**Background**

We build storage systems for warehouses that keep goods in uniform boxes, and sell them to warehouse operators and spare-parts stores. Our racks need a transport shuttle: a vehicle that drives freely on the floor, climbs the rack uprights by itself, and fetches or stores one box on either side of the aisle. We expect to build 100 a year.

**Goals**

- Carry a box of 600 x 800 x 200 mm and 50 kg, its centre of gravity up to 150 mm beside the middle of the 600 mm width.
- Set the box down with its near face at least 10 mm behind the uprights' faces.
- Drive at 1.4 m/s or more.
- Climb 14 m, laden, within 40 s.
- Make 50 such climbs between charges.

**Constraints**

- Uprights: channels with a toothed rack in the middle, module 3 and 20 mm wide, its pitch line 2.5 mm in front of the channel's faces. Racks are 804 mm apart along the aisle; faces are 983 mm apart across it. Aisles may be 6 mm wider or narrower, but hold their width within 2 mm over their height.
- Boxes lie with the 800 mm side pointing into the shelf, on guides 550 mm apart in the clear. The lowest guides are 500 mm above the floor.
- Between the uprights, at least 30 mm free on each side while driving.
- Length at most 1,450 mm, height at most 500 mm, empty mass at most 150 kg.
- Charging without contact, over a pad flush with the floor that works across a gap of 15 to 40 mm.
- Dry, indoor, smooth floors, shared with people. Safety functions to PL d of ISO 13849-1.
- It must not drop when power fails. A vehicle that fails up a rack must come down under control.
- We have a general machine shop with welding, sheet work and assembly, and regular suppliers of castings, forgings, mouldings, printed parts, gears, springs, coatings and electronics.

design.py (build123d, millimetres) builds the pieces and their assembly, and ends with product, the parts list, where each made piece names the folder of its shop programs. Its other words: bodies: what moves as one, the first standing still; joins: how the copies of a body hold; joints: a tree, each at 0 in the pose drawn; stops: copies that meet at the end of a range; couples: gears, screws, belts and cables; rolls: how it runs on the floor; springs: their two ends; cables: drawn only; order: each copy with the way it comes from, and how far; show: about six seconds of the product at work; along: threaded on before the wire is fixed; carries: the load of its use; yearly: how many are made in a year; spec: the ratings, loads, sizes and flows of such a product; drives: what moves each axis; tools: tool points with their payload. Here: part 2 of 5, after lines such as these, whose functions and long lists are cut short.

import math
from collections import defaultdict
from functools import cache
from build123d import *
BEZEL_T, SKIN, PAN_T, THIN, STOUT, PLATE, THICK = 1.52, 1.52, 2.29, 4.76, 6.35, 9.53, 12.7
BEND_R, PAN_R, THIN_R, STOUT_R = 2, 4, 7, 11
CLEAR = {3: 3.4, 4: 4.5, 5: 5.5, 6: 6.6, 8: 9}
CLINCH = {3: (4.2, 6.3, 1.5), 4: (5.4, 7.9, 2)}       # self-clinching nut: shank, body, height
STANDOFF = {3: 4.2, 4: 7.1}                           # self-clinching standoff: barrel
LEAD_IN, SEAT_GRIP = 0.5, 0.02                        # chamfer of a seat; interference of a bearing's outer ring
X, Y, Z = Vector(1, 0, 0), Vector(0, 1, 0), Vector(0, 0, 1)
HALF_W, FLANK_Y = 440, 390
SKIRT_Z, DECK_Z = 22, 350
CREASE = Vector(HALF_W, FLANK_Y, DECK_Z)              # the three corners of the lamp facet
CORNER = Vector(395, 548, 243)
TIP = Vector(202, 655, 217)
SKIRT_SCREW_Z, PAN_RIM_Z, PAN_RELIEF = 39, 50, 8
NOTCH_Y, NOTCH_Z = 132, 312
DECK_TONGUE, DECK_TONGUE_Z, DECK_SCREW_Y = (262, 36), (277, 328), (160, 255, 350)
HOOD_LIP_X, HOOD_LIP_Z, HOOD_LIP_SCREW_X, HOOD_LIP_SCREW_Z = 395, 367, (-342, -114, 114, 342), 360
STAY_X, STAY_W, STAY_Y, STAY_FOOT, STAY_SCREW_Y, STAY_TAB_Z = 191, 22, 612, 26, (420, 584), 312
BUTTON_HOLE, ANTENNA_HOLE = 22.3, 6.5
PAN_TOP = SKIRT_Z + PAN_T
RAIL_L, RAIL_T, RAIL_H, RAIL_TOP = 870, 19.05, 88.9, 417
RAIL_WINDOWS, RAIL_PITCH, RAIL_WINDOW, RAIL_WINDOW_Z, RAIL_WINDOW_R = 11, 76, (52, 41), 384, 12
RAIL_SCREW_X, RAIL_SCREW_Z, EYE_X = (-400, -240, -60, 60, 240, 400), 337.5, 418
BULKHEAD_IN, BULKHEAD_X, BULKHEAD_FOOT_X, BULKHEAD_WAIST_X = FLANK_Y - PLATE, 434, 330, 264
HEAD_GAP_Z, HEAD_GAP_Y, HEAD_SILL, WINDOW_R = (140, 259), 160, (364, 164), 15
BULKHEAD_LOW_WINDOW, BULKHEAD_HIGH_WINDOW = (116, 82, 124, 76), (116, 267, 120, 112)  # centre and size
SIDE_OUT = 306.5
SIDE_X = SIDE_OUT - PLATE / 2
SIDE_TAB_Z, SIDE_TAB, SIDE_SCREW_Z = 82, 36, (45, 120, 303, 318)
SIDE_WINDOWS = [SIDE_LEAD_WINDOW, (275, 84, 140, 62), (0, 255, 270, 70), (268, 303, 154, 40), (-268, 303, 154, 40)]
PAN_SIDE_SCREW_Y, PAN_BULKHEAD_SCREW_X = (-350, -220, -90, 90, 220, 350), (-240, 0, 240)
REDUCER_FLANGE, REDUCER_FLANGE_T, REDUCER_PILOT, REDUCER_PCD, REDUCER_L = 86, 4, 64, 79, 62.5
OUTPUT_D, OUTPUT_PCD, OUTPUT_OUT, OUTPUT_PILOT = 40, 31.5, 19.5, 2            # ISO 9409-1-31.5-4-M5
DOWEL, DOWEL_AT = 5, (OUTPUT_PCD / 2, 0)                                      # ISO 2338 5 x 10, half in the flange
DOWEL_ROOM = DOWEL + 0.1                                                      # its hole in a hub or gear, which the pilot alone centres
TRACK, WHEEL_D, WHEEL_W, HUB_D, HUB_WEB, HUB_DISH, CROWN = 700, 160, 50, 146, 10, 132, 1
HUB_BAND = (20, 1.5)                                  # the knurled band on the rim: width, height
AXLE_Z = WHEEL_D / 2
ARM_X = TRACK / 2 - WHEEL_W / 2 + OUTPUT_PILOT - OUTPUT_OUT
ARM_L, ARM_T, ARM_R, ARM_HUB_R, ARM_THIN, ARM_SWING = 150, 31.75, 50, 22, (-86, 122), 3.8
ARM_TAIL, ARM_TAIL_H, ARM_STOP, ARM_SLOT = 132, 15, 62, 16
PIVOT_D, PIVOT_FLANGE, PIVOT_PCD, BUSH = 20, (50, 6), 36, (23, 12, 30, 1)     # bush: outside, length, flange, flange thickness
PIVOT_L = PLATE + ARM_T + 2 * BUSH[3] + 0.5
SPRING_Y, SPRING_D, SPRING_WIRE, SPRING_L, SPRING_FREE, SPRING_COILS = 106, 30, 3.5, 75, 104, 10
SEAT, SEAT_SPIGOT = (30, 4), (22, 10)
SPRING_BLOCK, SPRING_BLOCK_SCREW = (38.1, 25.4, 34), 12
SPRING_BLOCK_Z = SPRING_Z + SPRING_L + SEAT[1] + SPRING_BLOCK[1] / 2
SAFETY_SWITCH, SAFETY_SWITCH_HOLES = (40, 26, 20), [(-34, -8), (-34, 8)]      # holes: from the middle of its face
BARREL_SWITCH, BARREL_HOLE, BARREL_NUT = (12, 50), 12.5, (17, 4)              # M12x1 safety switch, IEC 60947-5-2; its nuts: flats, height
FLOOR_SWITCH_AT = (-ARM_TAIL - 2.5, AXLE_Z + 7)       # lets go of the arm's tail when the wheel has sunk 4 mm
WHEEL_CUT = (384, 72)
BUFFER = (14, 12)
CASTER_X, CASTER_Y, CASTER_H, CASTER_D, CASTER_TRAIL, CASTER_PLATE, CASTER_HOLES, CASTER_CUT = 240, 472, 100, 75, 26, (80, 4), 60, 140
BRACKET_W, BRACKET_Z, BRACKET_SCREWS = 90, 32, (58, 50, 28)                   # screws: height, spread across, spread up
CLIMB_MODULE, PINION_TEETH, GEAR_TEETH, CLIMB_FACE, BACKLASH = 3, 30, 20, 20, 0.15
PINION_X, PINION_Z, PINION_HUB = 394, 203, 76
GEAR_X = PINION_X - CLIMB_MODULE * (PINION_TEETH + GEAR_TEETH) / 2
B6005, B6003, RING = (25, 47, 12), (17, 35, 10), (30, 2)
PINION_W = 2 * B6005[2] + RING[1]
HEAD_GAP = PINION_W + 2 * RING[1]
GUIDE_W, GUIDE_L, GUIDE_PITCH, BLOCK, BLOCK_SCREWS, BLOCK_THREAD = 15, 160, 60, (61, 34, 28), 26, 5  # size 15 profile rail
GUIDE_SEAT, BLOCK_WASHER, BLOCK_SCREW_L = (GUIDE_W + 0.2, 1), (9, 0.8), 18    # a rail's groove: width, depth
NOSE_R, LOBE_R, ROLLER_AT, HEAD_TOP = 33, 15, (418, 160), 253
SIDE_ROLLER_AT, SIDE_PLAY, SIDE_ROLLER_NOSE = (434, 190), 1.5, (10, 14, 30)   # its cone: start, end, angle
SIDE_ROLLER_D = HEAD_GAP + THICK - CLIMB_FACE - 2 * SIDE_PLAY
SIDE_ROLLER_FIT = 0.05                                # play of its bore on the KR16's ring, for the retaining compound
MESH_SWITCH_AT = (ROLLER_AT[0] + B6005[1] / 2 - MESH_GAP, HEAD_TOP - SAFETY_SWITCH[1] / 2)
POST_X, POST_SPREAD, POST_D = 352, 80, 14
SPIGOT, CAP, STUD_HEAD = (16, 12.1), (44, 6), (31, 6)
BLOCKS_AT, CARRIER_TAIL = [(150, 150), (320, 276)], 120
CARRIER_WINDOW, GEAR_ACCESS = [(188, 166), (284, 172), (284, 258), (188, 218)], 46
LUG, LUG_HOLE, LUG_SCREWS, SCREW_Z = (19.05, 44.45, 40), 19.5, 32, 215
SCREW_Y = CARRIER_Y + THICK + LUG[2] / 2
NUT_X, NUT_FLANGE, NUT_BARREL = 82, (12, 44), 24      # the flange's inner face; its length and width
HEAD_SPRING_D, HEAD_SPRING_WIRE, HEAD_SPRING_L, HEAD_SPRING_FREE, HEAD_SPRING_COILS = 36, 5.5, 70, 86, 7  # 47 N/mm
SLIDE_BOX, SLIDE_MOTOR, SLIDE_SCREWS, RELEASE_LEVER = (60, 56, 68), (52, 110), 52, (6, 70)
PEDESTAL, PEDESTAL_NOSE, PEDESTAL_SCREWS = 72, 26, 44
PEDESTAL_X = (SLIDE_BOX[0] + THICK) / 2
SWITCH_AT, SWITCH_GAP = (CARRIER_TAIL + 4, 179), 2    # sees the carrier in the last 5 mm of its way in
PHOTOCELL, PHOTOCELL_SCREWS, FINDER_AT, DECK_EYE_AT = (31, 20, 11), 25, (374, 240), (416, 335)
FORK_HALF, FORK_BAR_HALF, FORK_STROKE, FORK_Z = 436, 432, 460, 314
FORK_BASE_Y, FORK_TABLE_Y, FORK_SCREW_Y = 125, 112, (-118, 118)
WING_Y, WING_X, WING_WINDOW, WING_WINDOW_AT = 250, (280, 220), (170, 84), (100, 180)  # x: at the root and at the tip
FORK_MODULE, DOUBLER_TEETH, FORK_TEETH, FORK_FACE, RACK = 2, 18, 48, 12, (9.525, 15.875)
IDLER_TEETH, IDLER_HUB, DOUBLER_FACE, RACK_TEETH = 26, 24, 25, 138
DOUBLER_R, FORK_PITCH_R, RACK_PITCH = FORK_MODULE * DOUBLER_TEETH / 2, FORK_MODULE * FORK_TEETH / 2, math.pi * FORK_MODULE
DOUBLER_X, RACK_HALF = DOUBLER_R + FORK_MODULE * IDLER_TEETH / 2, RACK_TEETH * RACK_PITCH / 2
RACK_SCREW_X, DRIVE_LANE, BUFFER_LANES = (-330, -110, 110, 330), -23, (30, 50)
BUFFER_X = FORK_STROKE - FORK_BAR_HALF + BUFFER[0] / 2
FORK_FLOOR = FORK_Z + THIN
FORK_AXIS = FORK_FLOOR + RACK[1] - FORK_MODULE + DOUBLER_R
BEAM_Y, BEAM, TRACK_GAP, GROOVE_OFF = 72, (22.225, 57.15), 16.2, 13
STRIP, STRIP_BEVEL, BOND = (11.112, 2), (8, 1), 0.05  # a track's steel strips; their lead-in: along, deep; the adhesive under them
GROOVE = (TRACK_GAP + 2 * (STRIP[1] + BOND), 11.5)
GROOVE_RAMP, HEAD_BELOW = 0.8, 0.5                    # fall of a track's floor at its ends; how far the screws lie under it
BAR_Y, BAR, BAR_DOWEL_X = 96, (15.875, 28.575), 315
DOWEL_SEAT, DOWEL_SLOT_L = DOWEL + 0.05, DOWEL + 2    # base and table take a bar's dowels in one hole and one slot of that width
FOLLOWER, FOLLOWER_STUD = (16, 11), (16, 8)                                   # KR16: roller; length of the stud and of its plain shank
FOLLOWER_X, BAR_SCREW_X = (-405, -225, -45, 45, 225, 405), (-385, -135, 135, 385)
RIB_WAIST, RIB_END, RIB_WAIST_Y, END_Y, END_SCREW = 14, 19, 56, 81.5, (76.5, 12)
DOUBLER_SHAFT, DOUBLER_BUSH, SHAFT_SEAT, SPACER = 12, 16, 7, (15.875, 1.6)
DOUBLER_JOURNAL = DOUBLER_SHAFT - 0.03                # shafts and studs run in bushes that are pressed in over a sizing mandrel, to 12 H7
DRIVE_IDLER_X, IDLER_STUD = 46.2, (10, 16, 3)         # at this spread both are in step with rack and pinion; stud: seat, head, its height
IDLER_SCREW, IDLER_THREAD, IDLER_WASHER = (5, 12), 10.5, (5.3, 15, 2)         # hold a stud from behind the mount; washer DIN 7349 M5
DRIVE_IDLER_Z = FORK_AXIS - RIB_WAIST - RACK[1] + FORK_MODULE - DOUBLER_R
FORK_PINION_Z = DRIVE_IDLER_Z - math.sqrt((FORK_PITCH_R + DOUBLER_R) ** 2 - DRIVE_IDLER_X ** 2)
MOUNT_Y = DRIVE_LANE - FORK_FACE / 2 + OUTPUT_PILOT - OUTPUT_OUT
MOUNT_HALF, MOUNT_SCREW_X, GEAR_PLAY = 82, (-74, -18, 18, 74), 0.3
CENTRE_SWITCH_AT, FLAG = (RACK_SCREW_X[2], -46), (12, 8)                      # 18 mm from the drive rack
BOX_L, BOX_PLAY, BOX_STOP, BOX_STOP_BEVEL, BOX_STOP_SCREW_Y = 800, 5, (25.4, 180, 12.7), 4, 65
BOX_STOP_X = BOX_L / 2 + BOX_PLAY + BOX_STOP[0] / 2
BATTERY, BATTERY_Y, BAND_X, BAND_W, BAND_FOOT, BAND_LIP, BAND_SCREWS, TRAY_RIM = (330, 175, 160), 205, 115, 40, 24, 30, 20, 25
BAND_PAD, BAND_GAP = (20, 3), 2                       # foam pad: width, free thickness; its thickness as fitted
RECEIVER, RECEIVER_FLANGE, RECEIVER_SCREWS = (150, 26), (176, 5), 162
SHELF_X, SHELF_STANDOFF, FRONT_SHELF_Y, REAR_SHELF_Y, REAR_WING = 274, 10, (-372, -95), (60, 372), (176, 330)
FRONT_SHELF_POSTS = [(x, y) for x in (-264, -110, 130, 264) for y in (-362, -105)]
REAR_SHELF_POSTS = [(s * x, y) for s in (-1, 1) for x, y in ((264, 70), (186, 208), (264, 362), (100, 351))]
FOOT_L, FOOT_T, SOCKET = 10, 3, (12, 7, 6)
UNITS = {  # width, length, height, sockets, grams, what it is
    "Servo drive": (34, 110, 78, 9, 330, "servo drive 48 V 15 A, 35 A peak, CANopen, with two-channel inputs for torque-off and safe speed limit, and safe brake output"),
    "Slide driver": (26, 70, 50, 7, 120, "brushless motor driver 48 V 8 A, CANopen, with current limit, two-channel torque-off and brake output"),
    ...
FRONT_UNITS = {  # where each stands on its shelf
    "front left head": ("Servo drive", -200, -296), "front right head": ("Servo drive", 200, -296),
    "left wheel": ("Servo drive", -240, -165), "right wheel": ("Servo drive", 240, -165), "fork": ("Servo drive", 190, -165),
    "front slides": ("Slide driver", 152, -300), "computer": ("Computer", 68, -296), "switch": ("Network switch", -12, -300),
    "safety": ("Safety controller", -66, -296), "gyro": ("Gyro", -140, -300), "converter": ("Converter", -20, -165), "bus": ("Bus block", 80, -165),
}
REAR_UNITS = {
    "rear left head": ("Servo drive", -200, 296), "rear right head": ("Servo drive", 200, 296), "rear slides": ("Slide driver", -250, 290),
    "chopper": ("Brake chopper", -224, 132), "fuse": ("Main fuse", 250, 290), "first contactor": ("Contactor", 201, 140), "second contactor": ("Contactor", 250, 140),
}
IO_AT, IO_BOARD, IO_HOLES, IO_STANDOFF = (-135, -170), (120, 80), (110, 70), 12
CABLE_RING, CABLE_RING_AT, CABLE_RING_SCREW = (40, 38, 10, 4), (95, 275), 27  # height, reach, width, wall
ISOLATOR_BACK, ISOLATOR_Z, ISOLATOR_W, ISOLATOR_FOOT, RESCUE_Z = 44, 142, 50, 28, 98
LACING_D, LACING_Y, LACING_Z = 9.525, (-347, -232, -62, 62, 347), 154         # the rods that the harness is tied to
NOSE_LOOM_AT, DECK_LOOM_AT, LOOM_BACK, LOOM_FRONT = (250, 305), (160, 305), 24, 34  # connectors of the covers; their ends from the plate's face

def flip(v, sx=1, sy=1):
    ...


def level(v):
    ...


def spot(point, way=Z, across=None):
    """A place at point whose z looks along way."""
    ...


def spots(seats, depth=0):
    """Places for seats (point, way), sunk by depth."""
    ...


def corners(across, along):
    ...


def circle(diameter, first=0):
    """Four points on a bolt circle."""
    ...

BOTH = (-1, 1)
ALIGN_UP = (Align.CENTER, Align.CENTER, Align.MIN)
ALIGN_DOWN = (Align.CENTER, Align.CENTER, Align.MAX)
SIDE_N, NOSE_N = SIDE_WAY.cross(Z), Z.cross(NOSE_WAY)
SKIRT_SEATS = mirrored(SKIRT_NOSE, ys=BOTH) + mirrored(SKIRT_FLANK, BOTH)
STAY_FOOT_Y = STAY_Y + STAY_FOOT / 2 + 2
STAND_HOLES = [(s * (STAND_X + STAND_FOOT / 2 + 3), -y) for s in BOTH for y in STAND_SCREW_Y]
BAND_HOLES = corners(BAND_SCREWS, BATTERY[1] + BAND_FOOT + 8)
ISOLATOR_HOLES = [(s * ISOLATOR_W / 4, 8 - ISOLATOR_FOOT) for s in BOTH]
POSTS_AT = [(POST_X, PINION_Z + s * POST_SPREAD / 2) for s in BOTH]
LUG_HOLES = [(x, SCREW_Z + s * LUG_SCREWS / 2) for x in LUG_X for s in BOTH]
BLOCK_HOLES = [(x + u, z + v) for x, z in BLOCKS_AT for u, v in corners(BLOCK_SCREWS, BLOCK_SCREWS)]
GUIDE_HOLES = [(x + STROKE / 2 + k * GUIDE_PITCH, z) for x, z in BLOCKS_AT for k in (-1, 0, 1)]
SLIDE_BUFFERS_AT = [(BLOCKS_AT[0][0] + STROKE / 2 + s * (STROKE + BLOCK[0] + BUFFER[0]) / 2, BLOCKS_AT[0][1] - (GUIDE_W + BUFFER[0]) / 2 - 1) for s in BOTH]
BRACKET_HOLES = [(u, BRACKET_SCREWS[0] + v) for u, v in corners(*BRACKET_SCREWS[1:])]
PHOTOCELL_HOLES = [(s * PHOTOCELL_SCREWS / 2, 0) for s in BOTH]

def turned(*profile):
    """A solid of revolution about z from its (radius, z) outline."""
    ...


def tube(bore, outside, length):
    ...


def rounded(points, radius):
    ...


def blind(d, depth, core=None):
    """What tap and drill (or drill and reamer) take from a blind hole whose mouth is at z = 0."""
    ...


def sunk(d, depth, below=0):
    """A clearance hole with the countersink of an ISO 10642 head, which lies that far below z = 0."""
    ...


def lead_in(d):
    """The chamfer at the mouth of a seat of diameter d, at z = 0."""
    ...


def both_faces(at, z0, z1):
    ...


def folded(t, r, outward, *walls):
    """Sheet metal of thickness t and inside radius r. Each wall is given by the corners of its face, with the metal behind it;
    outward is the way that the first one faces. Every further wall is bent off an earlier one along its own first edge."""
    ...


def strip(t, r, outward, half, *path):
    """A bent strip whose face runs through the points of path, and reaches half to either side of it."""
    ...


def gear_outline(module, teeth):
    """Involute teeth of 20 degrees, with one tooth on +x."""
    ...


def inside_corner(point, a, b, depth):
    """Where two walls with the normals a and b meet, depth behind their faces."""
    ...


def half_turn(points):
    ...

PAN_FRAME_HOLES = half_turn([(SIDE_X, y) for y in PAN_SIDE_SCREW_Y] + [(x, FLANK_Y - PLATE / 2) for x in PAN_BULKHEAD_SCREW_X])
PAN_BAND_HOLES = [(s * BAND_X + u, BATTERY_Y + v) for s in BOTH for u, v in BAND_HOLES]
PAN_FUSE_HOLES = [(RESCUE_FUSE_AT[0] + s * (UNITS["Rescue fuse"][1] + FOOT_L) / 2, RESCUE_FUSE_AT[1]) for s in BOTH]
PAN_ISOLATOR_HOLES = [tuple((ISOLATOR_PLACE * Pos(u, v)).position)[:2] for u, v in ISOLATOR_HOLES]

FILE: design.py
def make_base_pan():
    """The floor of the vehicle; its rim takes the lower screws of all skins."""
    quarter = [inside_corner(level(p), a, b, SKIN) + Z * SKIRT_Z for p, a, b in ((CREASE, X, SIDE_N), (CORNER, SIDE_N, NOSE_N), (TIP, NOSE_N, Y))]
    floor = [flip(p, sx, sy) for sx, sy in ((1, 1), (-1, 1), (-1, -1), (1, -1)) for p in quarter[::sx * sy]]
    rims = []
    for a, b in zip(floor, floor[1:] + floor[:1]):
        relief, up = (b - a).normalized() * PAN_RELIEF, Z * (PAN_RIM_Z - SKIRT_Z)
        rims.append([a + relief, b - relief, b - relief + up, a + relief + up])
    small = half_turn(STAND_HOLES) + corners(2 * STAY_X, 2 * STAY_FOOT_Y) + PAN_ISOLATOR_HOLES + FRONT_SHELF_POSTS + REAR_SHELF_POSTS + corners(RECEIVER_SCREWS, RECEIVER_SCREWS)
    with BuildPart() as pan:
        add(folded(PAN_T, PAN_R, -Z, floor, *rims))
        with BuildSketch(Plane.XY.offset(SKIRT_Z)):  # openings for casters, wheels and the charging coil
            with Locations(corners(2 * CASTER_X, 2 * CASTER_Y)):
                Circle(CASTER_CUT / 2)
            with GridLocations(SIDE_OUT + WHEEL_CUT[0], 0, 2, 1):
                RectangleRounded(WHEEL_CUT[0] - SIDE_OUT, 2 * WHEEL_CUT[1], 5)
            RectangleRounded(RECEIVER[0] + 2, RECEIVER[0] + 2, 12)
            with Locations(PAN_FRAME_HOLES):
                Circle(CLEAR[5] / 2)
            with Locations(small):
                Circle(CLEAR[4] / 2)
            with Locations(PAN_BAND_HOLES + PAN_FUSE_HOLES):
                Circle(CLINCH[4][0] / 2)
        extrude(amount=PAN_T, mode=Mode.SUBTRACT)
        with Locations(spots(SKIRT_SEATS, SKIN)):
            Hole(CLINCH[4][0] / 2, 4)
    return pan.part


def across(points):
    return [(s * x, z) for s in BOTH for x, z in points]


GUIDE_GROOVE_Z = [z - (GUIDE_SEAT[0] - GUIDE_W) / 2 for _, z in BLOCKS_AT]  # a rail is screwed down against its groove's upper flank; the play lies below it
GUIDE_GROOVES = [(-BULKHEAD_WAIST_X - 5, BULKHEAD_WAIST_X + 5, GUIDE_GROOVE_Z[0]), (-BULKHEAD_X, -BULKHEAD_HIGH_WINDOW[0], GUIDE_GROOVE_Z[1]), (BULKHEAD_HIGH_WINDOW[0], BULKHEAD_X, GUIDE_GROOVE_Z[1])]


def switch_holes(at):
    """The screws of a safety switch whose face lies at that point and looks along +x."""
    return [(at[0] + u, at[1] + v) for u, v in SAFETY_SWITCH_HOLES]


def make_bulkhead():
    """Carries a cross rail, two climbing heads and two casters. x across, y up, z toward the nose."""
    low, high = HEAD_GAP_Z
    half = [(BULKHEAD_FOOT_X, PAN_TOP), (BULKHEAD_FOOT_X, low), (BULKHEAD_WAIST_X, low), (BULKHEAD_WAIST_X, high), (BULKHEAD_X, high), (BULKHEAD_X, DECK_Z)]
    with BuildPart() as plate:
        with BuildSketch():
            add(rounded(half + [(-x, z) for x, z in half[::-1]], 5))
            for x, z, w, h in (BULKHEAD_LOW_WINDOW, BULKHEAD_HIGH_WINDOW):
                with Locations(across([(x, z)])):
                    RectangleRounded(w, h, WINDOW_R, mode=Mode.SUBTRACT)
            with Locations(across([(SIDE_X, SIDE_TAB_Z)])):
                RectangleRounded(PLATE + 0.6, SIDE_TAB + 4, 1, mode=Mode.SUBTRACT)
            pedestal = [(PEDESTAL_X, SCREW_Z + s * PEDESTAL_SCREWS / 2) for s in BOTH]
            holes = {
                CLEAR[4]: [(STAY_X, STAY_TAB_Z)],
                CLEAR[5]: GUIDE_HOLES + SLIDE_BUFFERS_AT + [(SIDE_X, z) for z in SIDE_SCREW_Z] + [(x, RAIL_SCREW_Z) for x in RAIL_SCREW_X if x > 0],
                CLEAR[6]: pedestal + [(CASTER_X + u, z) for u, z in BRACKET_HOLES],
                BARREL_HOLE: [SWITCH_AT],
            }
            for d, points in holes.items():
                with Locations(across(points)):
                    Circle(d / 2, mode=Mode.SUBTRACT)
            with Locations(NOSE_LOOM_AT):
                Circle(BUTTON_HOLE / 2, mode=Mode.SUBTRACT)
        extrude(amount=PLATE)
        with BuildSketch(Plane.XY.offset(PLATE)):  # grooves that keep the heads' rails parallel
            for x0, x1, z in GUIDE_GROOVES:
                with Locations(((x0 + x1) / 2, z)):
                    Rectangle(x1 - x0, GUIDE_SEAT[0])
        extrude(amount=-GUIDE_SEAT[1], mode=Mode.SUBTRACT)
        with Locations([spot((x, PAN_TOP, PLATE / 2), -Y) for x in PAN_BULKHEAD_SCREW_X]):
            add(blind(5, 11), mode=Mode.SUBTRACT)
    return plate.part


def make_side_plate():
    """Joins the bulkheads, and carries a swing arm, the fork and the decks. x toward the rear, y up; either face may look outward."""
    (low, high), top, end, rail_y = HEAD_GAP_Z, DECK_Z - SKIN, BULKHEAD_IN, FLANK_Y - RAIL_T - 0.5
    tab0, tab1, under_rail = SIDE_TAB_Z - SIDE_TAB / 2, SIDE_TAB_Z + SIDE_TAB / 2, RAIL_TOP - RAIL_H - 0.5
    half = [(end, PAN_TOP), (end, tab0), (FLANK_Y - 1, tab0), (FLANK_Y - 1, tab1), (end, tab1), (end, low), (HEAD_SILL[0], low), HEAD_SILL,
            (HEAD_GAP_Y, HEAD_SILL[1]), (HEAD_GAP_Y, high), (end, high), (end, under_rail), (rail_y, under_rail), (rail_y, top), (NOTCH_Y, top), (NOTCH_Y, FORK_Z)]
    with BuildPart() as plate:
        with BuildSketch() as outline:
            Polygon(*half, *[(-y, z) for y, z in half[::-1]], align=None)
            fillet(outline.vertices().filter_by(lambda v: abs(abs(v.X) - HEAD_GAP_Y) < 0.01), 10)
            with Locations((0, AXLE_Z - ARM_R)):  # room for the wheel's reducer
                SlotOverall(2 * (2 * ARM_R + 20), REDUCER_FLANGE + 8, rotation=90, mode=Mode.SUBTRACT)
            for y, z, w, h in SIDE_WINDOWS:
                with Locations((y, z)):
                    RectangleRounded(w, h, WINDOW_R, mode=Mode.SUBTRACT)
            with Locations((ARM_L, AXLE_Z)):
                Circle(PIVOT_D / 2, mode=Mode.SUBTRACT)
                with Locations(circle(PIVOT_PCD, 45)):
                    Circle(5 / 2, mode=Mode.SUBTRACT)
            with Locations(across([(CABLE_RING_AT[0], CABLE_RING_AT[1] + CABLE_RING_SCREW)])):
                Circle(5 / 2, mode=Mode.SUBTRACT)
            with Locations((-ARM_STOP, AXLE_Z)):
                Circle(CLEAR[5] / 2, mode=Mode.SUBTRACT)
            with Locations([(s * SPRING_BLOCK_SCREW - SPRING_Y, SPRING_BLOCK_Z) for s in BOTH]):
                Circle(CLEAR[6] / 2, mode=Mode.SUBTRACT)
            for d, points in ((3, switch_holes(FLOOR_SWITCH_AT)), (CLEAR[4], [(y, LACING_Z) for y in LACING_Y]), (BUTTON_HOLE, across([DECK_LOOM_AT]))):
                with Locations(points):
                    Circle(d / 2, mode=Mode.SUBTRACT)
        extrude(amount=PLATE / 2, both=True)
        with Locations(both_faces((ARM_L, AXLE_Z), -PLATE / 2, PLATE / 2)):
            add(lead_in(PIVOT_D), mode=Mode.SUBTRACT)
        seats = [spot((y, PAN_TOP, 0), -Y) for y in PAN_SIDE_SCREW_Y] + [spot((y, FORK_Z, 0), Y) for y in FORK_SCREW_Y]
        with Locations(seats + [spot((s * end, z, 0), X * s) for s in BOTH for z in SIDE_SCREW_Z]):
            add(blind(5, 13), mode=Mode.SUBTRACT)
        with Locations([spot((s * y, top, 0), Y) for s in BOTH for y in DECK_SCREW_Y]):
            add(blind(4, 10), mode=Mode.SUBTRACT)
    return plate.part


def rail_windows():
    with BuildSketch() as windows:
        with Locations((0, RAIL_WINDOW_Z)):
            with GridLocations(RAIL_PITCH, 0, RAIL_WINDOWS, 1):
                RectangleRounded(*RAIL_WINDOW, RAIL_WINDOW_R)
    return windows.sketch


def make_cross_rail():
    """Stiffens a bulkhead and takes two lifting eyes. x across, y up; z = 0 is the face toward the nose."""
    with BuildPart() as rail:
        with Locations((0, RAIL_TOP - RAIL_H / 2)):
            Box(RAIL_L, RAIL_H, RAIL_T, align=ALIGN_DOWN)
        extrude(rail_windows(), -RAIL_T, mode=Mode.SUBTRACT)
        with Locations((0, DECK_Z - RAIL_H / 2)):  # the rebate for the bulkhead
            Box(RAIL_L, RAIL_H, PLATE, align=ALIGN_DOWN, mode=Mode.SUBTRACT)
        with Locations([(x, RAIL_SCREW_Z) for x in RAIL_SCREW_X]):
            Hole(5 / 2, RAIL_T)
        with Locations([(x, HOOD_LIP_SCREW_Z) for x in HOOD_LIP_SCREW_X]):
            add(blind(4, 10), mode=Mode.SUBTRACT)
        with Locations([spot((s * EYE_X, RAIL_TOP, -RAIL_T / 2), Y) for s in BOTH]):
            add(blind(8, 16), mode=Mode.SUBTRACT)
    return rail.part


def make_caster_bracket():
    top, reach = CASTER_H + STOUT, CASTER_Y + CASTER_PLATE[0] / 2 + 4
    with BuildPart() as bracket:
        add(strip(STOUT, STOUT_R, Z, X * BRACKET_W / 2, (0, reach, top), (0, FLANK_Y, top), (0, FLANK_Y, BRACKET_Z)))
        with Locations([(u, CASTER_Y + v, top) for u, v in corners(CASTER_HOLES, CASTER_HOLES)]):
            Hole(CLEAR[8] / 2, STOUT)
        with Locations([spot((u, FLANK_Y, z), Y) for u, z in BRACKET_HOLES]):
            Hole(6 / 2, STOUT)
    return bracket.part


def unit_holes(units):
    return [(x, y + s * (UNITS[kind][1] + FOOT_L) / 2) for kind, x, y in units.values() for s in BOTH]


def shelf(outline, posts, units, boards=()):
    """A plate for drives and controls, on standoffs."""
    with BuildPart() as plate:
        with BuildSketch():
            add(rounded(outline, 6))
            for d, points in ((STANDOFF[4], posts), (CLINCH[4][0], unit_holes(units)), (STANDOFF[3], boards)):
                if points:
                    with Locations(points):
                        Circle(d / 2, mode=Mode.SUBTRACT)
        extrude(amount=-SKIN)
    return plate.part


IO_POSTS = [(IO_AT[0] + u, IO_AT[1] + v) for u, v in corners(*IO_HOLES)]


def make_front_shelf():
    y0, y1 = FRONT_SHELF_Y
    return shelf([(-SHELF_X, y0), (SHELF_X, y0), (SHELF_X, y1), (-SHELF_X, y1)], FRONT_SHELF_POSTS, FRONT_UNITS, IO_POSTS)


def make_rear_shelf():
    (y0, y1), (x, y) = REAR_SHELF_Y, REAR_WING
    half = [(x, y), (x, y0), (SHELF_X, y0), (SHELF_X, y1)]
    return shelf(half + [(-u, v) for u, v in half[::-1]], REAR_SHELF_POSTS, REAR_UNITS)


def make_battery_tray():
    x, top = BATTERY[0] / 2 + 0.5, SKIN + TRAY_RIM
    with BuildPart() as tray:
        add(strip(SKIN, BEND_R, Z, Y * (BATTERY[1] / 2 + BAND_FOOT + 2), (0, 0, SKIN), (x, 0, SKIN), (x, 0, top)))
        mirror(about=Plane.YZ)
        with Locations([(s * BAND_X + u, v) for s in BOTH for u, v in BAND_HOLES]):
            Hole(CLEAR[4] / 2, 3)
    return tray.part


def make_battery_band():
    """A hooked strip that presses a pad on the battery's edge. With the rear pair off, the battery slides back and lifts out."""
    y, top = BATTERY[1] / 2 + SKIN + 0.3, BATTERY[2] + BAND_GAP + SKIN
    with BuildPart() as band:
        add(strip(SKIN, BEND_R, Z, X * BAND_W / 2, *[(0, v, z) for v, z in ((-y - BAND_FOOT, SKIN), (-y, SKIN), (-y, top), (BAND_LIP - y, top))]))
        with Locations(BAND_HOLES):
            Hole(CLEAR[4] / 2, 3)
    return band.part


def make_isolator_bracket():
    z = ISOLATOR_Z - PAN_TOP
    with BuildPart() as bracket:
        add(strip(THIN, THIN_R, Z, X * ISOLATOR_W / 2, (0, -ISOLATOR_FOOT, THIN), (0, 0, THIN), (0, 0, z + ISOLATOR_W / 2)))
        with Locations(ISOLATOR_HOLES):
            Hole(CLINCH[4][0] / 2, THIN)
        with Locations(spot((0, 0, z), Y), spot((0, 0, RESCUE_Z - PAN_TOP), Y)):
            Hole(BUTTON_HOLE / 2, THIN)
    return bracket.part


LACING_HALF = SIDE_OUT - PLATE


def make_lacing_rod():
    """Spans the side plates over the units, and carries the harness."""
    with BuildPart() as rod:
        Cylinder(LACING_D / 2, 2 * LACING_HALF)
        with Locations(both_faces((0, 0), -LACING_HALF, LACING_HALF)):
            add(blind(4, 9), mode=Mode.SUBTRACT)
    return rod.part


# ================================================================ running gear
def make_swing_arm():
    """x toward the pivot, z outward; the origin is the wheel's axis on the reducer's face. Turned over, it serves the other side."""
    tail, thin0, thin1 = ARM_TAIL_H, *ARM_THIN
    side = [(-ARM_TAIL, tail), (thin0, tail), (thin0 + 12, ARM_R - 16), (0, ARM_R - 6), (ARM_L, ARM_HUB_R - 4)]
    with BuildPart() as arm:
        with BuildSketch() as outline:
            Polygon(*side[::-1], *[(x, -y) for x, y in side], align=None)
            Circle(ARM_R)
            with Locations((ARM_L, 0)):
                Circle(ARM_HUB_R)
            fillet(outline.vertices().filter_by(lambda v: abs(v.Y) > 1 and v.X > 1 - ARM_TAIL), 9)
            fillet(outline.vertices().group_by(Axis.X)[0], 2)  # the tail's end is the floor switch's target
        extrude(amount=ARM_T)
        with Locations(((thin0 + thin1) / 2, 0, THICK)):  # room for the wheel
            Box(thin1 - thin0, 2 * ARM_R, ARM_T, align=ALIGN_UP, mode=Mode.SUBTRACT)
        with BuildSketch():  # the slot whose ends meet the buffer
            reach = ARM_L + ARM_STOP
            swing = ARM_SWING - math.degrees((ARM_SLOT - BUFFER[0]) / 2 / reach)
            SlotArc(Edge.make_circle(reach, Plane((ARM_L, 0, 0)), 180 - swing, 180 + swing), ARM_SLOT)
            Circle(REDUCER_PILOT / 2)
            with Locations(circle(REDUCER_PCD)):
                Circle(4 / 2)
            with Locations((ARM_L, 0)):
                Circle(BUSH[0] / 2)
        extrude(amount=ARM_T, mode=Mode.SUBTRACT)
        with Locations(both_faces((ARM_L, 0), 0, ARM_T)):
            add(lead_in(BUSH[0]), mode=Mode.SUBTRACT)
        with Locations(spot((0, 0, 0), -Z)):
            add(lead_in(REDUCER_PILOT), mode=Mode.SUBTRACT)
        with Locations([spot((-SPRING_Y, s * tail, ARM_T / 2), Y * s) for s in BOTH]):
            add(blind(6, 13), mode=Mode.SUBTRACT)
    return arm.part


def dowel_hole():
    """The blind hole for the flange's dowel, in the floor of a centring recess."""
    return blind(DOWEL_ROOM, DOWEL + 0.2, core=DOWEL_ROOM - 0.3).moved(spot((*DOWEL_AT, OUTPUT_PILOT), -Z))


def rim_outline():
    """The hub's rim, whose raised and knurled band keys the tread sideways and round."""
    (width, height), r = HUB_BAND, HUB_D / 2
    start, end = (WHEEL_W - width) / 2, (WHEEL_W + width) / 2
    return [(r, 0), (r, start), (r + height, start + height), (r + height, end - height), (r, end), (r, WHEEL_W)]


def hub_blank():
    dish, pilot, web, c = HUB_DISH / 2, OUTPUT_D / 2, OUTPUT_PILOT + HUB_WEB, LEAD_IN
    return turned((10, OUTPUT_PILOT), (pilot, OUTPUT_PILOT), (pilot, c), (pilot + c, 0), *rim_outline(), (dish, WHEEL_W), (dish, web), (10, web))


def make_wheel_hub():
    """z = 0 is the inner face, whose recess centres it on the reducer's output."""
    with BuildPart() as hub:
        add(hub_blank())
        with Locations(circle(OUTPUT_PCD, 45)):
            Hole(CLEAR[5] / 2, WHEEL_W)
        add(dowel_hole(), mode=Mode.SUBTRACT)
    return hub.part


def make_tyre():
    """A crowned polyurethane tread of 92 Shore A, moulded on the blasted and primed rim of the hub."""
    r = WHEEL_D / 2
    with BuildPart() as tyre:
        with BuildSketch(Plane.XZ) as section:
            with BuildLine():
                Polyline((r - CROWN, WHEEL_W), *rim_outline()[::-1], (r - CROWN, 0))
                ThreePointArc((r - CROWN, 0), (r, WHEEL_W / 2), (r - CROWN, WHEEL_W))
            make_face()
            fillet(section.vertices().group_by(Axis.X)[-1], 2)
        revolve(axis=Axis.Z)
    return tyre.part


def make_pivot_pin():
    """z = 0 is the flange's face on the side plate."""
    (d, t), r, c = PIVOT_FLANGE, (PIVOT_D - 0.03) / 2, LEAD_IN
    with BuildPart() as pin:
        add(turned((0, -t), (d / 2 - c, -t), (d / 2, c - t), (d / 2, 0), (r, 0), (r, PIVOT_L - 1), (r - 1, PIVOT_L), (0, PIVOT_L)))
        with Locations(circle(PIVOT_PCD, 45)):
            Hole(CLEAR[5] / 2, t)
        with Locations((0, 0, PIVOT_L)):
            add(blind(8, 17), mode=Mode.SUBTRACT)
    return pin.part


def make_spring_seat():
    (d, t), (spigot, h) = SEAT, SEAT_SPIGOT
    return turned((CLEAR[6] / 2, 0), (d / 2, 0), (d / 2, t), (spigot / 2, t), (spigot / 2, t + h - 1), (spigot / 2 - 1, t + h), (CLEAR[6] / 2, t + h))


def make_spring_block():
    """z = 0 lies on the side plate."""
    with BuildPart() as block:
        Box(*SPRING_BLOCK, align=ALIGN_UP)
        with Locations([spot((s * SPRING_BLOCK_SCREW, 0, 0), -Z) for s in BOTH]):
            add(blind(6, 13), mode=Mode.SUBTRACT)
        with Locations(spot((0, -SPRING_BLOCK[1] / 2, ARM_X - SIDE_OUT + ARM_T / 2), -Y)):
            add(blind(6, 13), mode=Mode.SUBTRACT)
    return block.part


def make_wheel_spring():
    return tube(SPRING_D - 2 * SPRING_WIRE, SPRING_D, SPRING_L)

# ================================================================ climbing heads
# The store's upright is a channel with a rack of module 3, 20 mm wide, in its middle. A spring presses the head's two guide rollers on the channel's lips,
# which sets the depth of the mesh; its two side rollers reach into the channel and hold the rack's flanks between them
def head_plate(outline, top, discs=()):
    """The outline of carrier or cheek: its own corners, then the nose round the pinion and the lobes for the rollers. Its upper edge ends at x = top."""
    x, z = ROLLER_AT
    with BuildSketch() as plate:
        add(rounded(outline + [(x, z - LOBE_R), (x - 3, PINION_Z + 8), (top, HEAD_TOP)], 6))
        for at, r in [((PINION_X, PINION_Z), NOSE_R), *discs]:
            with Locations(at):
                Circle(r)
        with Locations((x - LOBE_R / 2, z)):
            SlotOverall(3 * LOBE_R, 2 * LOBE_R)
        with Locations((SIDE_ROLLER_AT[0] - LOBE_R, SIDE_ROLLER_AT[1] - LOBE_R + 4)):
            RectangleRounded(2 * LOBE_R, 2 * LOBE_R + 12, 3)
        with Locations((PINION_X, PINION_Z)):
            Circle(SPIGOT[0] / 2, mode=Mode.SUBTRACT)
        with Locations(ROLLER_AT):
            Circle(8 / 2, mode=Mode.SUBTRACT)
    return plate.sketch


def side_roller_hole():
    """In a plate's outer edge: reamed for the follower's shank, and tapped beyond."""
    return blind(6, FOLLOWER_STUD[0] + 2).moved(spot((*SIDE_ROLLER_AT, 0), X))


def make_carrier():
    """The outer plate of a head, which rides on both rail blocks. x outward, y up."""
    (x0, z0), (x1, z1), pad, low = *BLOCKS_AT, BLOCK_SCREWS / 2 + 7, ROLLER_AT[1] - LOBE_R
    tongue, lug0, lug1 = NUT_X - LUG[0] - 2, SCREW_Z - LUG[1] / 2 - 2, SCREW_Z + LUG[1] / 2 + 2
    outline = [(x1 + pad + 14, HEAD_TOP), (x1 + pad + 2, z1 + pad), (x1 - pad - 2, z1 + pad), (x0 + pad, lug1), (tongue, lug1), (tongue, lug0),
               (CARRIER_TAIL, lug0), (CARRIER_TAIL, z0 - pad), (x0 + pad + 4, z0 - pad), (x0 + pad + 24, low)]
    with BuildPart() as carrier:
        with BuildSketch():
            add(head_plate(outline, PINION_X - 2))
            add(rounded(CARRIER_WINDOW, 10), mode=Mode.SUBTRACT)
            holes = {GEAR_ACCESS: [(GEAR_X, PINION_Z)], CLEAR[4]: BLOCK_HOLES, 6: POSTS_AT + LUG_HOLES, 3: [(FINDER_AT[0] + u, FINDER_AT[1]) for u, _ in PHOTOCELL_HOLES]}
            for d, points in holes.items():
                with Locations(points):
                    Circle(d / 2, mode=Mode.SUBTRACT)
        extrude(amount=THICK / 2, both=True)
        with Locations(both_faces((PINION_X, PINION_Z), -THICK / 2, THICK / 2)):
            add(lead_in(SPIGOT[0]), mode=Mode.SUBTRACT)
        add(side_roller_hole(), mode=Mode.SUBTRACT)
    return carrier.part


def make_cheek():
    """The inner plate of a head, which carries the reducer and the mesh switch."""
    with BuildPart() as cheek:
        with BuildSketch():
            add(head_plate([(GEAR_X - 10, HEAD_TOP), (GEAR_X - 10, ROLLER_AT[1] - LOBE_R)], ROLLER_AT[0] - 5, [((GEAR_X, PINION_Z), ARM_R - 2)]))
            with Locations((GEAR_X, PINION_Z)):
                Circle(REDUCER_PILOT / 2, mode=Mode.SUBTRACT)
                with Locations(circle(REDUCER_PCD)):
                    Circle(4 / 2, mode=Mode.SUBTRACT)
            for d, points in ((CLEAR[6], POSTS_AT), (3, switch_holes(MESH_SWITCH_AT))):
                with Locations(points):
                    Circle(d / 2, mode=Mode.SUBTRACT)
        extrude(amount=THICK / 2, both=True)
        with Locations(both_faces((PINION_X, PINION_Z), -THICK / 2, THICK / 2)):
            add(lead_in(SPIGOT[0]), mode=Mode.SUBTRACT)
        add(side_roller_hole(), mode=Mode.SUBTRACT)
    return cheek.part


def pinion_blank():
    tip, face, end, hub, bore, c = CLIMB_MODULE * (PINION_TEETH + 2) / 2, CLIMB_FACE / 2, PINION_W / 2, PINION_HUB / 2, (B6005[1] - SEAT_GRIP) / 2, LEAD_IN
    half = [(bore - 2.5, RING[1] / 2), (bore, RING[1] / 2), (bore, end - c), (bore + c, end), (hub, end), (hub, face), (tip - 1, face), (tip, face - 1)]
    return turned(*half, *[(r, -z) for r, z in half[::-1]])


def make_pinion():
    """Runs in the upright's rack, on two 6005 bearings."""
    with BuildPart() as pinion:
        extrude(gear_outline(CLIMB_MODULE, PINION_TEETH), PINION_W / 2, dir=Z, both=True)
        add(pinion_blank(), mode=Mode.INTERSECT)
    return pinion.part


def flange_blank(module, teeth, face):
    tip, pilot = module * (teeth + 2) / 2, OUTPUT_D / 2
    return turned((8, OUTPUT_PILOT), (pilot, OUTPUT_PILOT), (pilot, LEAD_IN), (pilot + LEAD_IN, 0), (tip, 0), (tip, face), (8, face))


def flange_gear(module, teeth, face):
    """A spur gear that is centred, dowelled and screwed on a reducer's output flange."""
    with BuildPart() as gear:
        extrude(gear_outline(module, teeth), face, dir=Z)
        add(flange_blank(module, teeth, face), mode=Mode.INTERSECT)
        with Locations(circle(OUTPUT_PCD, 45)):
            Hole(CLEAR[5] / 2, face)
        add(dowel_hole(), mode=Mode.SUBTRACT)
    return gear.part


def make_drive_gear():
    return flange_gear(CLIMB_MODULE, GEAR_TEETH, CLIMB_FACE)


def make_pinion_axle():
    r, spigot, face, c = (B6005[0] - 0.01) / 2, (SPIGOT[0] - 0.02) / 2, HEAD_GAP / 2 - 0.05, LEAD_IN
    end = HEAD_GAP / 2 + SPIGOT[1]
    half = [(r, face - c), (r - c, face), (spigot, face), (spigot, end - c), (spigot - c, end), (0, end)]
    with BuildPart() as axle:
        add(turned(*half, *[(x, -z) for x, z in half[::-1]]))
        with Locations([spot(Z * s * end, Z * s) for s in BOTH]):
            add(blind(8, 17), mode=Mode.SUBTRACT)
    return axle.part


def make_spacer_ring():
    return tube(B6005[0] + 0.1, *RING)


def make_axle_cap():
    (d, t), c = CAP, 1
    with BuildPart() as cap:
        add(turned((0, 0), (d / 2, 0), (d / 2, t - c), (d / 2 - c, t), (0, t)))
        with Locations((0, 0, t)):
            add(sunk(8, t), mode=Mode.SUBTRACT)
    return cap.part


def make_roller_stud():
    """z = 0 is the underside of its head, which clamps the roller's inner ring and a spacer ring to the plate."""
    (d, t), r, length, c = STUD_HEAD, (B6005[0] - 0.01) / 2, B6005[2] + RING[1] - 0.4, LEAD_IN
    with BuildPart() as stud:
        add(turned((0, -length), (r - c, -length), (r, c - length), (r, 0), (d / 2, 0), (d / 2, t - 1), (d / 2 - 1, t), (0, t)))
        with Locations((0, 0, t)):
            add(sunk(8, t + length), mode=Mode.SUBTRACT)
    return stud.part


def make_head_post():
    return tube(CLEAR[6], POST_D, HEAD_GAP)


def make_side_roller():
    """A steel tyre that is bonded on a cam follower with retaining compound, which leaves the needles their clearance.
    Its cone finds the rack's flank as the head goes out. z = 0 is the follower's shoulder."""
    (start, end, angle), r, bore, c = SIDE_ROLLER_NOSE, SIDE_ROLLER_D / 2, (FOLLOWER[0] + SIDE_ROLLER_FIT) / 2, 0.3
    mouth, floor, tip = 0.6, 0.6 + FOLLOWER[1], r - (end - start) * math.tan(math.radians(angle))
    return turned((bore + c, mouth), (r, mouth), (r, start), (tip, end), (6.5, end), (6.5, floor), (bore, floor), (bore, mouth + c))


def make_slide_lug():
    """One takes the head's spring and stops on the nut's barrel; the nut draws the head in by the other. x along the screw; z = 0 lies on the carrier."""
    with BuildPart() as lug:
        Box(*LUG, align=ALIGN_UP)
        with Locations(spot((0, 0, LUG[2] / 2), X)):
            Hole(LUG_HOLE / 2)
        with GridLocations(0, LUG_SCREWS, 1, 2):
            Hole(CLEAR[6] / 2)
    return lug.part


def make_head_spring():
    return tube(HEAD_SPRING_D - 2 * HEAD_SPRING_WIRE, HEAD_SPRING_D, HEAD_SPRING_L)


def make_pedestal():
    """One bore takes the gearmotor's spigot and a bearing of the slide screw, so both lie on one axis. x from the bulkhead, y up; z = 0 lies on the gearmotor."""
    reach = SCREW_Y - FLANK_Y
    with BuildPart() as block:
        with BuildSketch() as outline:
            with Locations(((PEDESTAL_NOSE - reach) / 2, 0)):
                Rectangle(reach + PEDESTAL_NOSE, PEDESTAL)
            fillet(outline.vertices().group_by(Axis.X)[-1], 16)
            Circle((B6003[1] - SEAT_GRIP) / 2, mode=Mode.SUBTRACT)
            with GridLocations(0, SLIDE_SCREWS, 1, 2):
                Circle(CLEAR[5] / 2, mode=Mode.SUBTRACT)
        extrude(amount=THICK)
        with Locations(both_faces((0, 0), 0, THICK)):
            add(lead_in(B6003[1]), mode=Mode.SUBTRACT)
        with Locations([spot((-reach, s * PEDESTAL_SCREWS / 2, THICK / 2), -X) for s in BOTH]):
            add(blind(6, 13), mode=Mode.SUBTRACT)
    return block.part


# ================================================================ fork
# Each stage runs out further than half its length. So every rack has two gears that are geared together, and one of them is always in mesh.
BAR_HOLES = [(x, s * (BAR_Y + BAR[0] / 2)) for x in BAR_SCREW_X for s in BOTH]
BAR_DOWEL_HOLES, BAR_DOWEL_SLOTS = ([(sx * BAR_DOWEL_X, sy * (BAR_Y + BAR[0] / 2)) for sy in BOTH] for sx in BOTH)
BASE_BUFFERS, TABLE_BUFFERS = ({s: (s * BUFFER_X, lane) for s, lane in zip((1, -1), BUFFER_LANES[::way])} for way in (1, -1))
BOX_STOP_HOLES = corners(2 * BOX_STOP_X, 2 * BOX_STOP_SCREW_Y)
DRIVE_IDLER_Y = MOUNT_Y + THICK + GEAR_PLAY + DOUBLER_FACE / 2
RACK_HOLES = [(x, 0) for x in RACK_SCREW_X]
TABLE_COUNTERSINKS = {5: BAR_HOLES + list(TABLE_BUFFERS.values()), 4: RACK_HOLES}
MOUNT_HOLES = [(x, MOUNT_Y + THICK / 2) for x in MOUNT_SCREW_X]
FORK_HOLES = [(s * SIDE_X, y) for s in BOTH for y in FORK_SCREW_Y]


def make_fork_base():
    with BuildPart() as base:
        with BuildSketch():
            RectangleRounded(2 * FORK_HALF, 2 * FORK_BASE_Y, 5)
            with Locations([(s * DRIVE_IDLER_X, DRIVE_IDLER_Y) for s in BOTH]):
                RectangleRounded(2 * DOUBLER_R + 4, DOUBLER_FACE + 3, 2, mode=Mode.SUBTRACT)
            for d, points in ((CLEAR[5], BAR_HOLES + MOUNT_HOLES + FORK_HOLES + list(BASE_BUFFERS.values())), (CLEAR[4], RACK_HOLES), (BARREL_HOLE, [CENTRE_SWITCH_AT]), (DOWEL_SEAT, BAR_DOWEL_HOLES)):
                with Locations(points):
                    Circle(d / 2, mode=Mode.SUBTRACT)
            with Locations(BAR_DOWEL_SLOTS):
                SlotOverall(DOWEL_SLOT_L, DOWEL_SEAT, mode=Mode.SUBTRACT)
        extrude(amount=THIN)
    return base.part


def make_fork_table():
    """The top stage, on which the box stands. Its wings pass between the shelf's guides and carry a box that is loaded to one side; run out, they free the decks."""
    quarter = [(FORK_HALF, FORK_TABLE_Y), (WING_X[0], FORK_TABLE_Y), (WING_X[1], WING_Y)]
    with BuildPart() as table:
        with BuildSketch():
            add(rounded([(sx * x, sy * y) for sx, sy in ((1, 1), (-1, 1), (-1, -1), (1, -1)) for x, y in quarter[::sx * sy]], 8))
            with GridLocations(2 * WING_WINDOW_AT[0], 2 * WING_WINDOW_AT[1], 2, 2):
                RectangleRounded(*WING_WINDOW, WINDOW_R, mode=Mode.SUBTRACT)
            for d, points in ((DOWEL_SEAT, BAR_DOWEL_HOLES), (CLEAR[5], BOX_STOP_HOLES)):
                with Locations(points):
                    Circle(d / 2, mode=Mode.SUBTRACT)
            with Locations(BAR_DOWEL_SLOTS):
                SlotOverall(DOWEL_SLOT_L, DOWEL_SEAT, mode=Mode.SUBTRACT)
        extrude(amount=THIN)
        for d, points in TABLE_COUNTERSINKS.items():
            with Locations([(x, y, THIN) for x, y in points]):
                add(sunk(d, THIN), mode=Mode.SUBTRACT)
    return table.part


def make_box_stop():
    """Lies across an end of the table and holds the box along the fork; the bevel, toward -x, settles it between the two."""
    with BuildPart() as stop:
        Box(*BOX_STOP, align=ALIGN_UP)
        chamfer(stop.edges().group_by(Axis.Z)[-1].sort_by(Axis.X)[0], BOX_STOP_BEVEL)
        with GridLocations(0, 2 * BOX_STOP_SCREW_Y, 1, 2):
            Hole(5 / 2)
    return stop.part


def make_roller_bar():
    """Carries six cam followers, in holes that are reamed from -y and tapped beyond. z = 0 lies on the base or the table."""
    with BuildPart() as bar:
        Box(2 * FORK_BAR_HALF, *BAR, align=ALIGN_UP)
        with Locations([spot((x, 0, FORK_AXIS - GROOVE_OFF - FORK_FLOOR), Y) for x in FOLLOWER_X]):
            Hole(6 / 2, BAR[0])
        with Locations([spot((x, 0, 0), -Z) for x in BAR_SCREW_X]):
            add(blind(5, 13), mode=Mode.SUBTRACT)
        with Locations([spot((s * BAR_DOWEL_X, 0, 0), -Z) for s in BOTH]):
            add(blind(DOWEL - SEAT_GRIP, DOWEL + 1, core=DOWEL - 0.3), mode=Mode.SUBTRACT)
    return bar.part


def make_track_strip():
    """Hardened and tempered strip of 45 HRC, bonded to a track's flank and shut in between the fork's ends; its bevels let the rollers run in. z = 0 is its back."""
    (run, fall), (width, t) = STRIP_BEVEL, STRIP
    with BuildPart() as track:
        Box(2 * FORK_BAR_HALF, width, t, align=ALIGN_UP)
        top = track.faces().sort_by(Axis.Z)[-1]
        chamfer(top.edges().filter_by(Axis.Y), run, fall, reference=top)
    return track.part


def make_fork_beam():
    """One side of the middle stage: the lower track runs on the base's rollers, the table's run in the upper one. z = 0 is its inner face."""
    floor = BEAM[0] - GROOVE[1]
    half = [(FORK_BAR_HALF - STRIP_BEVEL[0], floor), (FORK_BAR_HALF, floor - GROOVE_RAMP), (FORK_BAR_HALF, BEAM[0])]
    with BuildPart() as tracks:
        with BuildSketch():
            with GridLocations(0, 2 * GROOVE_OFF, 1, 2):
                Rectangle(2 * FORK_BAR_HALF, GROOVE[0])
        extrude(amount=BEAM[0])
        with BuildSketch(Plane.XZ):  # the floor falls away at both ends, so that the thrust pads run in
            Polygon(*half, *[(-x, z) for x, z in half[::-1]], align=None)
        extrude(amount=BEAM[1], both=True, mode=Mode.INTERSECT)
    with BuildPart() as beam:
        Box(2 * FORK_BAR_HALF, BEAM[1], BEAM[0], align=ALIGN_UP)
        add(tracks.part, mode=Mode.SUBTRACT)
        with Locations([(x, s * GROOVE_OFF, floor) for x in RACK_SCREW_X for s in BOTH]):
            add(sunk(5, floor, HEAD_BELOW), mode=Mode.SUBTRACT)
        with Locations([spot((s * FORK_BAR_HALF, k * END_SCREW[1], END_SCREW[0] - BEAM_Y), X * s) for s in BOTH for k in BOTH]):
            add(blind(4, 13), mode=Mode.SUBTRACT)
        with Locations([spot((k * DOUBLER_X, 0, 0), -Z) for k in (-1, 0, 1)]):
            add(blind(DOUBLER_SHAFT, SHAFT_SEAT, core=DOUBLER_SHAFT - 0.3), mode=Mode.SUBTRACT)
    return beam.part


def rib_blank(stock=0):
    with BuildPart() as blank:
        with BuildSketch():
            Rectangle(2 * (BEAM_Y + stock), 2 * RIB_END)
            with GridLocations(0, 2 * (RIB_WAIST + RIB_END), 1, 2):
                RectangleRounded(2 * RIB_WAIST_Y, 2 * RIB_END, 4, mode=Mode.SUBTRACT)
        extrude(amount=PLATE / 2, both=True)
    return blank.part


def make_fork_rib():
    """Joins the beams and carries the drive rack; its milled ends set the stage's width. x along the vehicle, y up."""
    with BuildPart() as rib:
        add(rib_blank())
        with Locations([spot((lane, 0, 0), Y) for lane in (DRIVE_LANE, CENTRE_SWITCH_AT[1])]):
            Hole(CLEAR[4] / 2, RIB_END)
        with Locations([spot((s * BEAM_Y, k * GROOVE_OFF, 0), X * s) for s in BOTH for k in BOTH]):
            add(blind(5, 12), mode=Mode.SUBTRACT)
    return rib.part


def make_fork_flag():
    """Hangs under one rib. It is all that the fork's switch can see, and it sees it only with the fork home."""
    return tube(4, *FLAG)


def make_fork_end():
    """Closes the middle stage; its fingers shut the tracks' strips in. Its lugs meet one buffer of the base and one of the table, and pass the others. x along the vehicle, y up."""
    lug = FORK_AXIS - FORK_FLOOR - 3
    with BuildPart() as plate:
        with BuildSketch():
            RectangleRounded(2 * END_Y, 2 * RIB_END, 3)
            with GridLocations(0, 2 * (RIB_WAIST + RIB_END), 1, 2):
                RectangleRounded(2 * RIB_WAIST_Y, 2 * RIB_END, 4, mode=Mode.SUBTRACT)
            with Locations([(lane, s * lug / 2) for s, lane in zip(BOTH, BUFFER_LANES)]):
                RectangleRounded(BUFFER[0] + 4, lug, 3)
            with GridLocations(2 * BEAM_Y + BEAM[0], 0, 2, 1):
                RectangleRounded(*BEAM, 1.5)
            with GridLocations(2 * END_Y + BEAM[0], 2 * GROOVE_OFF, 2, 2):  # the rollers' way in
                RectangleRounded(BEAM[0], TRACK_GAP + 2 * STRIP_BEVEL[1] + 0.2, 1, mode=Mode.SUBTRACT)
            with Locations(corners(2 * END_SCREW[0], 2 * END_SCREW[1])):
                Circle(CLEAR[4] / 2, mode=Mode.SUBTRACT)
        extrude(amount=STOUT / 2, both=True)
    return plate.part


def make_rack():
    """z = 0 is its back. A gap between teeth lies at x = 0, and it ends in the middle of a gap, so that a gear runs on and off whole teeth."""
    m, (w, h), lean = FORK_MODULE, RACK, math.tan(math.radians(20))
    gap, root = (RACK_PITCH / 2 + BACKLASH) / 2, h - 2.25 * m
    flank = [(gap - 1.25 * m * lean, root), (gap + m * lean, h)]
    teeth = [(k * RACK_PITCH - RACK_HALF + x, z) for k in range(RACK_TEETH) for x, z in flank + [(RACK_PITCH - x, z) for x, z in flank[::-1]]]
    with BuildPart() as rack:
        extrude(Plane.XZ * Face(Wire.make_polygon([(-RACK_HALF, 0), (-RACK_HALF, root), *teeth, (RACK_HALF, root), (RACK_HALF, 0)])), w / 2, both=True)
        with Locations([spot((x, 0, 0), -Z) for x in RACK_SCREW_X]):
            add(blind(4, 8.4), mode=Mode.SUBTRACT)
    return rack.part


def make_fork_pinion():
    return flange_gear(FORK_MODULE, FORK_TEETH, FORK_FACE)


def doubler_blank():
    tip, bore, end, c = DOUBLER_R + FORK_MODULE, DOUBLER_BUSH / 2, DOUBLER_FACE / 2, LEAD_IN
    return turned((bore, c - end), (bore + c, -end), (tip, -end), (tip, end), (bore + c, end), (bore, end - c))


def make_doubler():
    """Two roll on the base's rack, and so drive the table's rack twice as far as the middle stage goes. Two more lie between the fork's pinion and the drive rack."""
    with BuildPart() as gear:
        extrude(gear_outline(FORK_MODULE, DOUBLER_TEETH), DOUBLER_FACE / 2, dir=Z, both=True)
        add(doubler_blank(), mode=Mode.INTERSECT)
    return gear.part


def idler_blank():
    tip, hub, bore, end, c = FORK_MODULE * (IDLER_TEETH + 2) / 2, IDLER_HUB / 2, DOUBLER_BUSH / 2, DOUBLER_FACE / 2, LEAD_IN
    return turned((bore, c - end), (bore + c, -end), (hub, -end), (hub, end - FORK_FACE), (tip, end - FORK_FACE), (tip, end), (bore + c, end), (bore, end - c))


def make_idler():
    """Keeps the two doublers of the middle stage in step. Its teeth run beside the racks, its hub between them."""
    with BuildPart() as gear:
        extrude(gear_outline(FORK_MODULE, IDLER_TEETH), DOUBLER_FACE / 2, dir=Z, both=True)
        add(idler_blank(), mode=Mode.INTERSECT)
    return gear.part


DOUBLER_Y = (DOUBLER_FACE - FORK_FACE) / 2
SPACER_L, SHORT_SPACER_L = (BEAM_Y + s * DOUBLER_Y - DOUBLER_FACE / 2 - GEAR_PLAY for s in (1, -1))


def make_doubler_spacer():
    return tube(SPACER[0] - 2 * SPACER[1], SPACER[0], SPACER_L)


def make_short_spacer():
    return tube(SPACER[0] - 2 * SPACER[1], SPACER[0], SHORT_SPACER_L)


def make_idler_stud():
    """Pressed into the fork's mount up to its shoulder, which is z = 0, and drawn against it by a screw from behind."""
    (seat, head, high), journal, length, c = IDLER_STUD, DOUBLER_JOURNAL / 2, DOUBLER_FACE + 2 * GEAR_PLAY, LEAD_IN
    r, end = (seat + 0.04) / 2, c - THICK
    with BuildPart() as stud:
        add(turned((0, end), (r - c, end), (r, end + c), (r, 0), (journal, 0), (journal, length), (head / 2, length), (head / 2, length + high), (0, length + high)))
        with Locations(spot(Z * end, -Z)):
            add(blind(IDLER_SCREW[0], IDLER_THREAD), mode=Mode.SUBTRACT)
    return stud.part


DRIVE_IDLERS_AT = [(s * DRIVE_IDLER_X, DRIVE_IDLER_Z - FORK_PINION_Z) for s in BOTH]


def make_fork_mount():
    """Hangs the fork's reducer and two gears under the base. The origin is the pinion's axis, on the reducer's face; y is up."""
    top = FORK_Z - FORK_PINION_Z
    half = [(ARM_R - 20, -ARM_R), (MOUNT_HALF, top / 2), (MOUNT_HALF, top)]
    with BuildPart() as mount:
        with BuildSketch():
            add(rounded(half + [(-x, y) for x, y in half[::-1]], 3))
            for d, points in ((REDUCER_PILOT, [(0, 0)]), (4, circle(REDUCER_PCD)), (IDLER_STUD[0], DRIVE_IDLERS_AT)):
                with Locations(points):
                    Circle(d / 2, mode=Mode.SUBTRACT)
        extrude(amount=THICK)
        with Locations(spot((0, 0, 0), -Z)):
            add(lead_in(REDUCER_PILOT), mode=Mode.SUBTRACT)
        with Locations([spot((x, top, THICK / 2), Y) for x in MOUNT_SCREW_X]):
            add(blind(5, 13), mode=Mode.SUBTRACT)
    return mount.part
